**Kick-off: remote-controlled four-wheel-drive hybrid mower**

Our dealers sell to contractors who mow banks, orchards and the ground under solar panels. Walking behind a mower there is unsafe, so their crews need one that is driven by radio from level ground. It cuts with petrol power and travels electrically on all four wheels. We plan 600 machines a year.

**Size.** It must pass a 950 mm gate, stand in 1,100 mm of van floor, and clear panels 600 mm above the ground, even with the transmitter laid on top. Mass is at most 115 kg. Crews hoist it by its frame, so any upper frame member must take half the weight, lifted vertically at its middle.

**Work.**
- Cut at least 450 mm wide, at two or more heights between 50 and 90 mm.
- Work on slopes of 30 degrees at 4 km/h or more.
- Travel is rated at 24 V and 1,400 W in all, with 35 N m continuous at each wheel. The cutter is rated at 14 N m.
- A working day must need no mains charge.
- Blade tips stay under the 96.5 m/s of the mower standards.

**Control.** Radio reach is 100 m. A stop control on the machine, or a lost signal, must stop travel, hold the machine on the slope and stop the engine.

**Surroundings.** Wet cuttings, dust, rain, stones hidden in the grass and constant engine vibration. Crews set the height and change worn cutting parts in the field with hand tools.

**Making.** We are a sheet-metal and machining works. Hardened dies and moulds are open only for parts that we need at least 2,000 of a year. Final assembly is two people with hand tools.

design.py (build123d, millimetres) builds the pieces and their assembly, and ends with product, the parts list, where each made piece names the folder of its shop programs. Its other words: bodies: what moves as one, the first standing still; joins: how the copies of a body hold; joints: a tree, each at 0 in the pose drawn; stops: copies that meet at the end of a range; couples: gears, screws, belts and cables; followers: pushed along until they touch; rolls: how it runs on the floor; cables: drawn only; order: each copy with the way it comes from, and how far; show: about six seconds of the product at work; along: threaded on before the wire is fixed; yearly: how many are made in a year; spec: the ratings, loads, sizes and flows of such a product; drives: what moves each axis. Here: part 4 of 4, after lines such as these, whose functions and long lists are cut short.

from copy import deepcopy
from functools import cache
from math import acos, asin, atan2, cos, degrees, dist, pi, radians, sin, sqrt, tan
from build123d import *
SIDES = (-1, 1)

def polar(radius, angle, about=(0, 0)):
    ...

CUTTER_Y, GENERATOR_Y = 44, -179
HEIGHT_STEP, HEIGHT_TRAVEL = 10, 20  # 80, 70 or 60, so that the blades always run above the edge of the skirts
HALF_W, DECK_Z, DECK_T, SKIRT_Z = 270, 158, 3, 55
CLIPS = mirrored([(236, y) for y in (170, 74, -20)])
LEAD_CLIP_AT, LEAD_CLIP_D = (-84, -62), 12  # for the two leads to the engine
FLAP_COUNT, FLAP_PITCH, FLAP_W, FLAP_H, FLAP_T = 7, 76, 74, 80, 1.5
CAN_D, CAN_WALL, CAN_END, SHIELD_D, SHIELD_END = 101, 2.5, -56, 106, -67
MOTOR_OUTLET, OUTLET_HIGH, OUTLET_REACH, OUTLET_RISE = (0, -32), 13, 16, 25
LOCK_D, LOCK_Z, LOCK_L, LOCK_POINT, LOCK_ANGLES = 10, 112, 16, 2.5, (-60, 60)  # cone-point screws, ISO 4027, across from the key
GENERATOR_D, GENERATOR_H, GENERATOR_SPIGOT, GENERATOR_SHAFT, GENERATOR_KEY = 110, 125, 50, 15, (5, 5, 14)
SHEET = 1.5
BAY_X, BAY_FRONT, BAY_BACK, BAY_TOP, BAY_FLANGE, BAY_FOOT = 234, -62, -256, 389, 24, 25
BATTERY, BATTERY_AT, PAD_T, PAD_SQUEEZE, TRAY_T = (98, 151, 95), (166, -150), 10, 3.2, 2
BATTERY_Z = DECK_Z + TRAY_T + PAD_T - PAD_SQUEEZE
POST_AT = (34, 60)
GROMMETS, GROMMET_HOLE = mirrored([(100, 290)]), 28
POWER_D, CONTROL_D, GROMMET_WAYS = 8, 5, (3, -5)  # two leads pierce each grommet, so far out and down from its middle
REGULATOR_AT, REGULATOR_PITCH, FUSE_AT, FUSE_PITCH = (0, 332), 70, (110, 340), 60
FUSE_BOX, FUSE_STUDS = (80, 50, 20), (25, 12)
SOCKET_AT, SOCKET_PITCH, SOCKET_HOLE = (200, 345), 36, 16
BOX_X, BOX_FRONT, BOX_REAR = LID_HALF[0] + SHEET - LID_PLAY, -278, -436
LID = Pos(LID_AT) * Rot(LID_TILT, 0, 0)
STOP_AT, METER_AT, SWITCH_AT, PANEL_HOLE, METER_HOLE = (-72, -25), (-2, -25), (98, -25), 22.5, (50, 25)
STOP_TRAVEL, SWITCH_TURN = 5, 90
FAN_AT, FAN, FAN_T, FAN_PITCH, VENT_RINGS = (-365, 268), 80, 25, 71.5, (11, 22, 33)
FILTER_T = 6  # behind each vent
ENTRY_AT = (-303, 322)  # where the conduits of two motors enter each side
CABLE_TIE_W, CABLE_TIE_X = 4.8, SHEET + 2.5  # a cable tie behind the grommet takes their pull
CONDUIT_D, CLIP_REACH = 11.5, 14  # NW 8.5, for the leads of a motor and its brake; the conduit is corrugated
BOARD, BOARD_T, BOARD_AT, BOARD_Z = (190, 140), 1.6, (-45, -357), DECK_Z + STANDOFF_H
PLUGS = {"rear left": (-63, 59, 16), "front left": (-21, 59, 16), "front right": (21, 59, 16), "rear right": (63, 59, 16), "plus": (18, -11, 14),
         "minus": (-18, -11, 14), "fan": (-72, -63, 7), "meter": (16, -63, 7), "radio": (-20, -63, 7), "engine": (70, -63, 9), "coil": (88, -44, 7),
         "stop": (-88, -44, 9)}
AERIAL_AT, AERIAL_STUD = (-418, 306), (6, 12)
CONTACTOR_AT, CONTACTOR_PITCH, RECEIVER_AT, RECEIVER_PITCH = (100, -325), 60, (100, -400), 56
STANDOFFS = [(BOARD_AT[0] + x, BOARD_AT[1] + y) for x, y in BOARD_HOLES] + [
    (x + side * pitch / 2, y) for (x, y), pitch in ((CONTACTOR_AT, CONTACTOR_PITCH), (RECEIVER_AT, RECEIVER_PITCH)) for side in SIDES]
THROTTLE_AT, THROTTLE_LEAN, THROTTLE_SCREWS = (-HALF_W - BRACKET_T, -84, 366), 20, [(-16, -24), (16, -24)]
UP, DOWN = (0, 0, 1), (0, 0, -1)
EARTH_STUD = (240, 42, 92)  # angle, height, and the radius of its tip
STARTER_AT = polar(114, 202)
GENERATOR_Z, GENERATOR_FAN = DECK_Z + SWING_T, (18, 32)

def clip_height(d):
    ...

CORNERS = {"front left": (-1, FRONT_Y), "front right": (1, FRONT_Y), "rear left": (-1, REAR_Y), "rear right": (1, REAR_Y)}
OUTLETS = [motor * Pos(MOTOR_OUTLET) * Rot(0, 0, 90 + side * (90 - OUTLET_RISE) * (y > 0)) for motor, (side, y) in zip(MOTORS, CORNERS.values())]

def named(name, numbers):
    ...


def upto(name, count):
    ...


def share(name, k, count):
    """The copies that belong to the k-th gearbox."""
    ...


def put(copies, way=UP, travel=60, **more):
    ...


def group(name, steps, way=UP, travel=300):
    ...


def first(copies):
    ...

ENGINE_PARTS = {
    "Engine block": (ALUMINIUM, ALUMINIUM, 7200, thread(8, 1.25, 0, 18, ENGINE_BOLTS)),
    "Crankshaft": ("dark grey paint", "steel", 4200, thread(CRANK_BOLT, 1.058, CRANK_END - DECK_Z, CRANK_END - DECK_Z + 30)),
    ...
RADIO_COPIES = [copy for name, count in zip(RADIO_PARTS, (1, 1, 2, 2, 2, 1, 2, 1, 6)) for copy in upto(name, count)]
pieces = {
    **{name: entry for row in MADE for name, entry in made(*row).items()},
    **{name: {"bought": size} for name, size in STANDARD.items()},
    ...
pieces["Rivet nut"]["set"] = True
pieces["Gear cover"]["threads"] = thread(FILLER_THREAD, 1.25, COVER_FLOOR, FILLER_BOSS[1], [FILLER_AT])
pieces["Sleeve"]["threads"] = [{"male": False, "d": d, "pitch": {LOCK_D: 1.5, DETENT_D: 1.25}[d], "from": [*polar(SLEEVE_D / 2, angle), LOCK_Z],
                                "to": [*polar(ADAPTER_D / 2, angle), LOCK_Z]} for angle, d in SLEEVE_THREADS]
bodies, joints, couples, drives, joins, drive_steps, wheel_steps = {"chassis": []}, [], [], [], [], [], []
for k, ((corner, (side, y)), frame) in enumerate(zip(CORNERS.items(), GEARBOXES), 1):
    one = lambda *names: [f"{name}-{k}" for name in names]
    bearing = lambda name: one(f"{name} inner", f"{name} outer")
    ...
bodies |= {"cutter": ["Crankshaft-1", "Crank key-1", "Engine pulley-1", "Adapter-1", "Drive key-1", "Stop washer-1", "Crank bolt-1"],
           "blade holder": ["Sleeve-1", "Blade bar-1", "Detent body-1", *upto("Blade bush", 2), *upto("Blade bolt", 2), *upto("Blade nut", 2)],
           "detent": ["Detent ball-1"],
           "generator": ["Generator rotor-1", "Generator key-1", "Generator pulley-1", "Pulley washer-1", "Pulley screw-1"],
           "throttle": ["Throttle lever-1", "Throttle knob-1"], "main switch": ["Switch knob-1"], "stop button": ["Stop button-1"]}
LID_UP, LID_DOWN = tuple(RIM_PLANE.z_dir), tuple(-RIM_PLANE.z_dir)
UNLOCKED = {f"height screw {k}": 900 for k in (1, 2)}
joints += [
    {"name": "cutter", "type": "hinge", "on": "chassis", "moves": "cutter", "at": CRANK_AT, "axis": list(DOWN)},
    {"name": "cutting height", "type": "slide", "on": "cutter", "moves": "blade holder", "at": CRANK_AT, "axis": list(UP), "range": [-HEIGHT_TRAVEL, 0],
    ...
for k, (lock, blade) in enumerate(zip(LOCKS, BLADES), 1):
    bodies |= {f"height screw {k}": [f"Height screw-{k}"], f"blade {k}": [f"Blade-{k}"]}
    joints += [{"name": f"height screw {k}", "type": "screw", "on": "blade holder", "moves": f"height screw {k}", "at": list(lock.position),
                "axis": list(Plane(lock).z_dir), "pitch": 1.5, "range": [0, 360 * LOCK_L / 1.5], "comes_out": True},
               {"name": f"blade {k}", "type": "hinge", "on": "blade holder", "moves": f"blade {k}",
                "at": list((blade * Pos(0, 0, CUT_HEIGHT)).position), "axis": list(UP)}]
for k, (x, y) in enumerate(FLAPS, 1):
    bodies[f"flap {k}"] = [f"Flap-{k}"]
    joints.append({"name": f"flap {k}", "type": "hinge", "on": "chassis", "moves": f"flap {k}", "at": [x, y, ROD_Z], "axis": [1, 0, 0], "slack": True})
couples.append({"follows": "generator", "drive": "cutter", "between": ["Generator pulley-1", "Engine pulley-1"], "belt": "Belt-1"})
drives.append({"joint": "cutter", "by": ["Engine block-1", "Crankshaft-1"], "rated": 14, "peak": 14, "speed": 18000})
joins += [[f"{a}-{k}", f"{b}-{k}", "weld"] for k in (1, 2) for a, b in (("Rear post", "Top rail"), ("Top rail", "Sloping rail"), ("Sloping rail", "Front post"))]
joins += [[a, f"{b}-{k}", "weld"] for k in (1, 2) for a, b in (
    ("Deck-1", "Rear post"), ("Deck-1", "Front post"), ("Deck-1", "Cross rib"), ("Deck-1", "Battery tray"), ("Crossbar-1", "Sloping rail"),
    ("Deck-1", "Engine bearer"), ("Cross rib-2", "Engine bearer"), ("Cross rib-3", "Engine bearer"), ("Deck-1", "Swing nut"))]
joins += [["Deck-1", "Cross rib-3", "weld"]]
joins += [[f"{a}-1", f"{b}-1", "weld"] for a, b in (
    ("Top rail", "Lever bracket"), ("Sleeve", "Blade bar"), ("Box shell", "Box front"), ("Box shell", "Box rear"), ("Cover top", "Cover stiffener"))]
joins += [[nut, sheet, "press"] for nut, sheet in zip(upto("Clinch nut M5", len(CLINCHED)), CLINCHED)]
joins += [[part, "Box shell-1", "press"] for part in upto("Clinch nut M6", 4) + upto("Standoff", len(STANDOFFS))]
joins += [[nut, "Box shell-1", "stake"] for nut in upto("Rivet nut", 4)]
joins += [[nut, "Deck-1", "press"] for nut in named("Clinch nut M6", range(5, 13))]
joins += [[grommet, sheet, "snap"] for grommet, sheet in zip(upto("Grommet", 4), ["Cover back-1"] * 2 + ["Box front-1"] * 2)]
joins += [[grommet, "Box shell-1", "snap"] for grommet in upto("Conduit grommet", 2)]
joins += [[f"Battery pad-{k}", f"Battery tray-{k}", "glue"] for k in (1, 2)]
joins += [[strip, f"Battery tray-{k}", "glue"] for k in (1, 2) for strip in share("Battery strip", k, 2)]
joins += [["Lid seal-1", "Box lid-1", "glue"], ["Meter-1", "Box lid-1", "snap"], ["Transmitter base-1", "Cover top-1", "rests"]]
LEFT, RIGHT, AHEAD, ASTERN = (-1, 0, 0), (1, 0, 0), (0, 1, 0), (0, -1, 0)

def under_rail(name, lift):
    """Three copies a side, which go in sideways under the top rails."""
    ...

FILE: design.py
order = [
    first("Deck-1"), put(upto("Motor plate", 4), DOWN, 120), put(upto("Motor pocket", 4), DOWN, 120), put(upto("Cross rib", 2), DOWN, 120),
    put(upto("Engine bearer", 2), DOWN, 120), put("Cross rib-3", DOWN, 120), put(upto("Swing nut", 2), DOWN, 120), put(upto("Battery tray", 2)),
    *group("roll frame", [
        first("Crossbar-1"), put("Sloping rail-1", LEFT), put("Sloping rail-2", RIGHT), put(upto("Top rail", 2), ASTERN),
        put(upto("Front post", 2), DOWN), put(upto("Rear post", 2), DOWN), put("Lever bracket-1", LEFT)]),
    put(share("Clinch nut M6", 2, 4), UP, 260), put(share("Clinch nut M6", 3, 4), DOWN, 120), put("Lead clip-1", UP, 260), put("Clip screw-7", UP, 260),
    *under_rail("Conduit clip", 20), *under_rail("Clip screw", 25), put(upto("Clip nut", 7), DOWN, 120),
    *[step for k, name in enumerate(("Left cover side", "Right cover side")) for step in (
        {"group": name.lower(), "steps": [first(f"{name}-1"), put(share("Clinch nut M5", k + 1, 2), AHEAD, 10),
                                          put(f"Clinch nut M5-{7 + k}", (-SIDES[k], 0, 0), 10)]},
        {"put": ["@" + name.lower()], "path": [[0, 0, 30], [-SIDES[k] * 25, 0, 0], [0, 0, 260]]})],
    *under_rail("Deck bolt", 25), put(upto("Deck nut", 6), DOWN, 120),
    put([f"{name}-1" for name in ENGINE_PARTS], UP, 350), put(upto("Washer M8", 3), DOWN, 120), put(upto("Engine bolt", 3), DOWN, 120),
    *group("generator set", [
        first(["Generator-1", "Generator rotor-1"]), put("Generator plate-1", DOWN), put(upto("Generator screw", 4), DOWN),
        put("Generator key-1", RIGHT, 15), put("Generator pulley-1", DOWN), put("Pulley washer-1", DOWN), put("Pulley screw-1", DOWN)]),
    put(named("Washer M8", (4, 5)), UP, 300), put(upto("Swing bolt", 2), UP, 300),
    put("Crank key-1", RIGHT, 15), put("Engine pulley-1", DOWN, 100), {"put": ["Belt-1"], "in_place": "wound"},
    put("Belt guard-1", DOWN, 120), put(upto("Guard bolt", 4), DOWN, 120),
    put(upto("Battery pad", 2), UP, 300), put(upto("Battery strip", 4), UP, 300), put(upto("Battery", 2), UP, 300), put(upto("Battery strap", 2), UP, 300),
    put(upto("Strap bolt", 4), UP, 300),

    *group("cover back set", [
        first("Cover back-1"), put(named("Clinch nut M5", (5, 6)), AHEAD, 10), put(upto("Grommet", 2), ASTERN, 10),
        put(["Regulator-1", "Fuse box-1"], AHEAD, 20), put(named("Panel screw", range(7, 11)), ASTERN, 20),
        put("Charging socket-1", ASTERN, 20), put(upto("Socket screw", 2), AHEAD, 20)], ASTERN, 250),
    put(upto("Panel screw", 4), ASTERN, 200), *group("cover top set", [first("Cover top-1"), put("Cover stiffener-1", DOWN)], UP, 100),
    put(named("Panel screw", (5, 6)), ASTERN, 200), put("Panel screw-11", LEFT), put("Panel screw-12", RIGHT),
    *group("control box", [
        first("Box shell-1"), put("Box front-1", AHEAD, 20), put("Box rear-1", ASTERN, 20),
        put(share("Rivet nut", 1, 2), LEFT, 15), put(share("Rivet nut", 2, 2), RIGHT, 15), put(upto("Clinch nut M6", 4), UP, 10),
        put(upto("Standoff", len(STANDOFFS)), DOWN, 15), put(named("Grommet", (3, 4)), AHEAD, 10),
        put(["Driver board-1", "Contactor-1", "Receiver-1"], UP, 240), put(upto("Standoff screw", len(STANDOFFS)), UP, 20),
        put("Aerial-1", RIGHT, 20), put("Aerial nut-1", LEFT, 15),
        put(["Filter frame-1", "Filter mat-1"], RIGHT, 15), put("Fan-1", RIGHT, 30), put(upto("Fan screw", 4), LEFT, 45), put(share("Fan nut", 1, 4), RIGHT, 15),
        put(["Filter frame-2", "Filter mat-2"], LEFT, 15), put(upto("Filter screw", 4), RIGHT, 20), put(share("Fan nut", 2, 4), LEFT, 15),
        put("Conduit grommet-1", LEFT, 10), put("Conduit grommet-2", RIGHT, 10)], ASTERN, 250),
    put(upto("Box bolt", 4), DOWN, 120),
    *drive_steps,
    {"put": upto("Cable tie", 2), "in_place": "tied"},
    *group("lid set", [
        first("Box lid-1"), put("Lid seal-1", LID_DOWN, 40), put("Stop disc-1", LID_UP, 10), put(["Stop collar-1", "Stop button-1"], LID_UP, 20),
        put("Stop contacts-1", LID_DOWN, 20), put(["Main switch-1", "Switch knob-1"], LID_UP, 20), put("Switch contacts-1", LID_DOWN, 20),
        put(["Meter-1", "Meter window-1"], LID_UP, 30)], UP, 100),
    put(share("Lid screw", 1, 2), LEFT, 20), put(share("Lid screw", 2, 2), RIGHT, 20),
    put(["Throttle housing-1", "Throttle lever-1", "Throttle knob-1"], LEFT, 40), put(upto("Throttle screw", 2), LEFT, 20),
    *group("adapter set", [first("Adapter-1"), put("Drive key-1", LEFT, 15)], DOWN, 100),
    *group("blade set", [
        first("Blade bar-1"), put("Sleeve-1", UP, 20), put(upto("Blade", 2), DOWN, 20), put(upto("Blade bush", 2), DOWN, 20),
        put(upto("Blade bolt", 2), DOWN, 40), put(upto("Blade nut", 2), UP, 30)], DOWN, 100),
    {"put": ["Detent body-1", "Detent ball-1"], "path": [[20, 0, 0], [0, 60, 0], [0, 0, -100]]},
    *[{"put": [f"Height screw-{k}"], "path": [[*polar(45, angle), 0], [0, 0, -100]]} for k, angle in enumerate(LOCK_ANGLES, 1)],
    put("Stop washer-1", DOWN), put("Crank bolt-1", DOWN),
    # Each rod takes up its seven flaps as it is pushed across
    *[step for k in (1, 2) for step in (
        put(f"Flap rod-{k}", RIGHT, 2 * HALF_W + 20), {"put": share("Flap", k, FLAP_COUNT), "along": f"Flap rod-{k}"}, put(f"Rod screw-{k}", LEFT, 20))],
    *wheel_steps,
    put(RADIO_COPIES, UP, 80),
]


# Lugs, and the plugs on the leads, are not drawn: each lead ends on its stud or socket
def lead(d, finish, *corners, bend=3.4):
    """A cable on the chassis that runs straight from corner to corner, and bends round each at a radius of so many diameters."""
    corners = [Vector(*corner) for corner in corners]
    ways = [(b - a).normalized() for a, b in zip(corners, corners[1:])]
    points = [(corners[0], ways[0])]
    for corner, come, go in zip(corners[1:], ways, ways[1:]):
        half = radians(come.get_angle(go)) / 2
        reach, bulge = bend * d * tan(half), bend * d * (1 / cos(half) - 1)
        if reach < 0.01:
            points.append((corner, go))
        else:
            points += [(corner - come * reach, come), (corner + (go - come).normalized() * bulge, (come + go).normalized()), (corner + go * reach, go)]
    points.append((corners[-1], ways[-1]))
    return {"d": d, "finish": finish, "through": [["chassis", [round(v, 2) for v in at], [round(v, 4) for v in way]] for at, way in points]}


def plug(name, rise):
    """Down into a plug or terminal of the driver board."""
    x, y, high = PLUGS[name]
    return [(BOARD_AT[0] + x, BOARD_AT[1] + y, z) for z in (rise, BOARD_Z + BOARD_T + high)]


def stud(k, ahead):
    """Out of a stud of the fuse box."""
    return [(FUSE_AT[0] + k * FUSE_STUDS[0], BAY_BACK + SHEET + FUSE_BOX[2] + 6 + y, FUSE_AT[1] + FUSE_STUDS[1]) for y in (0, ahead)]


def lead_clip_way(shift):
    return [(LEAD_CLIP_AT[0] - CLIP_REACH + shift, LEAD_CLIP_AT[1] + y, DECK_Z + clip_height(LEAD_CLIP_D)) for y in (-50, 26)]


def under_lid(at, shift, loop, deep=SHEET + 46):
    """Up into a terminal under the lid, from a loop that lets the lid lift off."""
    return [tuple((LID * Pos(at[0] + shift, at[1], -down)).position) for down in (loop, deep)]


def grommet_way(side, way, start, end):
    return [(side * (abs(GROMMETS[0][0]) + way), y, GROMMETS[0][1] - way) for y in (start, end)]


# Supply rails
#   Battery, 24 V: two 12 V 12 Ah blocks in series, to the fuse box. Generator and regulator float it at 27.6 V, 36 A, through 50 A;
#     the charging socket feeds it through 10 A.
#   Drive, 24 V: through the slow 125 A fuse and the 200 A contactor, by 16 mm2, to the board's 250 A terminals. It carries 72 A with all
#     four motors at their rating and 180 A at their peak; after 2 s the controller holds each motor to 22 A.
#   Control, 24 V, 3 A: from behind the main fuse, through 5 A, main switch and stop button to the board's stop plug. It alone feeds the
#     logic, the gate drivers, the contactor's coil, the brakes and the relays; fan, meter and solenoid have a 3 A fuse of their own.
#   Logic, 12 V and 5 V, 0.5 A each: from converters on the board, for its gate drivers, its controller and the receiver.
# Loads
#   Wheel motors, 18 A and 45 A peak: a bridge of four 100 A MOSFETs each, a 30 A blade fuse, an XT60 plug, and 2 x 4 mm2 in conduit.
#     Two thermistors between the bridges cut the current back at 100 C. There are no encoders.
#   Brakes, 0.25 A each: 2 x 0.5 mm2 in the motor's conduit, to a JST plug beside its XT60. One MOSFET frees them while the bridges are on.
#   Contactor, 0.2 A: a MOSFET on the coil plug closes it once a resistor has charged the board's capacitors. If these already stand at the
#     battery's voltage, the contact has stuck, and the controller stays off.
#   Starter: 10 mm2 from the main fuse, back by the earth strap; relay K2 works its solenoid through the engine lead.
#   Ignition: relay K1 earths it through the engine lead unless the board has power and a radio signal.
#   Stop button and main switch open the control rail: bridges, contactor, K1 and K2 go dead, and the springs set all four brakes,
#     even if the contactor sticks. A blown main, control or logic fuse does the same, and so does the controller when the signal is lost.
#   Fan, meter and receiver: a JST plug each on the board.
RED, DARK = "red rubber", "black rubber"
CLIP_X, CLIP_Z, RISER_X = abs(CLIPS[0][0]) + CLIP_REACH, DECK_Z + clip_height(CONDUIT_D), BOX_X + 17
POST_Y, POST_Z, POST_TOP = BATTERY_AT[1] + POST_AT[1], BATTERY_Z + BATTERY[2] + 4.5, BATTERY_Z + BATTERY[2] + 7
OUTER_POST, INNER_POST = BATTERY_AT[0] + POST_AT[0], BATTERY_AT[0] - POST_AT[0]
FUSE_Y, STUD_Z, (CONTACTOR_X, CONTACTOR_Y) = BAY_BACK + 12, BOARD_Z + 73, CONTACTOR_AT
STARTER_X, STARTER_Y = STARTER_AT[0], CUTTER_Y + STARTER_AT[1]
FEED_WAY, ENGINE_LEAD_WAY, (POWER_WAY, CONTROL_WAY) = lead_clip_way(2.8), lead_clip_way(-3.2), GROMMET_WAYS
FAN_X = SHEET + FILTER_T + FAN_T / 2 - BOX_X
cables = []
for (corner, (side, y)), outlet in zip(CORNERS.items(), OUTLETS):
    lane, down = ENTRY_AT[0] + (CONDUIT_D / 2 + 0.1) * (1 if y > 0 else -1), plug(corner, 215)
    along_deck = [(209, 226, 191), (CLIP_X, 196, CLIP_Z), (CLIP_X, -36, CLIP_Z), (CLIP_X, -66, CLIP_Z + 4), (CLIP_X + 11, -268, CLIP_Z + 4), (RISER_X, -268, 175)]
    way = (along_deck + [(RISER_X, lane, 234)] if y > 0 else []) + [(x, lane, ENTRY_AT[1]) for x in (RISER_X + 45, BOX_X - CABLE_TIE_X - CABLE_TIE_W / 2)]
    start = [tuple((outlet * Pos(reach, 0, SHIELD_END - OUTLET_HIGH)).position) for reach in (OUTLET_REACH, 56 if y > 0 else 74)]
    cables.append(lead(CONDUIT_D, DARK, *start, *[(side * x, y, z) for x, y, z in way], *[(down[0][0], lane, z) for z in (ENTRY_AT[1], 255)], *down))
cables += [
    # Battery link, battery to fuse box, on to contactor and board, and board to battery
    lead(POWER_D, RED, (6 - INNER_POST, POST_Y, POST_Z), (-80, POST_Y, POST_Z), (0, POST_Y, 240), (80, POST_Y, POST_Z), (INNER_POST - 6, POST_Y, POST_Z)),
    lead(POWER_D, RED, (OUTER_POST, POST_Y - 6, POST_Z), (OUTER_POST, -140, POST_Z), *stud(1, 40)[::-1]),
    lead(POWER_D, RED, *stud(0, 30), *grommet_way(1, POWER_WAY, -198, CONTACTOR_Y), (CONTACTOR_X + 12, CONTACTOR_Y, STUD_Z + 5)),
    lead(POWER_D, RED, (CONTACTOR_X - 16, CONTACTOR_Y, STUD_Z), (50, CONTACTOR_Y, STUD_Z), *plug("plus", STUD_Z)),
    lead(POWER_D, DARK, (-OUTER_POST, POST_Y - 6, POST_Z), (-OUTER_POST, -190, POST_Z + 4), *grommet_way(-1, POWER_WAY, -215, -293), *plug("minus", 230)),
    # Starter feed, earth strap, engine lead
    lead(6, RED, *stud(-1, 35), (-84, *stud(-1, 35)[1][1:]), *FEED_WAY, (*FEED_WAY[1][:2], 296), (STARTER_X + 1, STARTER_Y - 2.8, 296)),
    lead(6, DARK, (6 - OUTER_POST, POST_Y - 2, POST_Z + 1), (-150, -110, POST_Z + 3), (-76, -110, POST_Z + 3),
         *[(*polar(EARTH_STUD[2] + out, EARTH_STUD[0], (0, CUTTER_Y)), DECK_Z + EARTH_STUD[1]) for out in (44, 0)]),
    lead(CONTROL_D, DARK, (STARTER_X, STARTER_Y - 13, 281), (STARTER_X, ENGINE_LEAD_WAY[1][1], 281), *ENGINE_LEAD_WAY[::-1],
         *grommet_way(-1, CONTROL_WAY, -190, -322), *plug("engine", 255)),
    # Generator to regulator, its two leads, and those of the charging socket
    lead(7, DARK, *[(0, GENERATOR_Y + 10, z) for z in (GENERATOR_Z + GENERATOR_H, REGULATOR_AT[1])], (0, BAY_BACK + SHEET + 28, REGULATOR_AT[1])),
    lead(5, RED, (45, FUSE_Y, REGULATOR_AT[1]), (FUSE_AT[0] - FUSE_BOX[0] / 2, FUSE_Y, REGULATOR_AT[1])),
    lead(5, DARK, (-45, FUSE_Y, REGULATOR_AT[1]), (-215, FUSE_Y, REGULATOR_AT[1]), (-OUTER_POST - 2, POST_Y, 300), (-OUTER_POST - 2, POST_Y, POST_TOP)),
    lead(2.5, RED, *[(SOCKET_AT[0] - 3, y, SOCKET_AT[1]) for y in (BAY_BACK + 8, -234)], (168, FUSE_Y, 330), (FUSE_AT[0] + FUSE_BOX[0] / 2, FUSE_Y, 330)),
    lead(2.5, DARK, *[(SOCKET_AT[0] + 3, y, SOCKET_AT[1]) for y in (BAY_BACK + 8, -215)], (190, -215, 374), (-170, -215, 374),
         (3 - OUTER_POST, POST_Y + 3, 295), (3 - OUTER_POST, POST_Y + 3, POST_TOP)),
    # Control fuse, main switch, stop button and board; board to the contactor's coil
    lead(CONTROL_D, RED, (95, FUSE_Y + 2, FUSE_AT[1] - FUSE_BOX[1] / 2), *grommet_way(1, CONTROL_WAY, FUSE_Y + 2, -330), *under_lid(SWITCH_AT, 8, 80)),
    lead(2.5, RED, *under_lid(SWITCH_AT, -8, 100)[::-1], *under_lid(STOP_AT, 8, 100)),
    lead(2.5, RED, *under_lid(STOP_AT, -8, 100)[::-1], *plug("stop", 200)),
    lead(4, DARK, (CONTACTOR_X, CONTACTOR_Y - 22, 205), (CONTACTOR_X, -365, 205), *plug("coil", 205)),
    # Meter, fan, receiver and its aerial
    lead(3, DARK, *under_lid(METER_AT, 0, 60, 20)[::-1], *plug("meter", 240)),
    lead(3, DARK, (FAN_X, -395, FAN_AT[1] - FAN / 2), (FAN_X, -395, 210), (FAN_X, -421, 204), *plug("fan", 200)),
    lead(4, DARK, (RECEIVER_AT[0] - 12, RECEIVER_AT[1], BOARD_Z + 15), (RECEIVER_AT[0] - 12, RECEIVER_AT[1], 205),
         (50, -428, 205), (-30, -428, 205), *plug("radio", 205)),
    lead(2, DARK, (RECEIVER_AT[0] + 12, RECEIVER_AT[1], BOARD_Z + 15), (RECEIVER_AT[0] + 12, RECEIVER_AT[1], 220),
         (130, *AERIAL_AT), (BOX_X - AERIAL_STUD[1], *AERIAL_AT)),
    # Throttle cable, in two wide bends to the governor plate, so that its strand slides freely
    lead(5, DARK, *[(THROTTLE_AT[0] - 7, THROTTLE_AT[1] + y, THROTTLE_AT[2] - 11) for y in (30, 74)], (-158, -20, 284), (-158, 32, 284), bend=8),
]

WHEELS = [f"{corner} wheel" for corner in CORNERS]
product = {
    "name": "Remote-controlled four-wheel-drive hybrid mower",
    "yearly": 600,
    "pieces": pieces,
    "bodies": bodies,
    "joins": joins,
    "joints": joints,
    "stops": [{"joint": "cutting height", "at": 0, "between": ["Sleeve-1", "Engine pulley-1"]},
              {"joint": "cutting height", "at": -HEIGHT_TRAVEL, "between": ["Sleeve-1", "Stop washer-1"]}],
    "couples": couples,
    "followers": [{"joint": "detent", "between": ["Detent ball-1", "Adapter-1"], "toward": -1}],
    "drives": drives,
    "rolls": {"along": [0, 1, 0], "wheels": [[wheel, f"Tyre-{k}"] for k, wheel in enumerate(WHEELS, 1)]},
    "cables": cables,
    "order": order,
    "show": [
        {"move": UNLOCKED, "seconds": 0.3},
        {"move": {"cutting height": -HEIGHT_TRAVEL}, "seconds": 0.5},
        {"move": dict.fromkeys(UNLOCKED, 0), "seconds": 0.3},
        {"move": {"main switch": SWITCH_TURN, "throttle": 20}, "seconds": 0.4},
        {"move": {"cutter": 360}, "seconds": 0.4},
        {"move": {"roll": 700, "cutter": 2160}, "seconds": 2, "steady": True},
        {"move": {"roll": 0, "cutter": 3960}, "seconds": 2, "steady": True},
        {"move": {"stop button": STOP_TRAVEL}, "seconds": 0.3},
    ],
    "spec": {"grams": 98000, "size": [830, 964, None], "volts": 24, "watts": 1400,
             "loads": [{"joint": drive["joint"], "newton_metres": drive["rated"]} for drive in drives]},
}
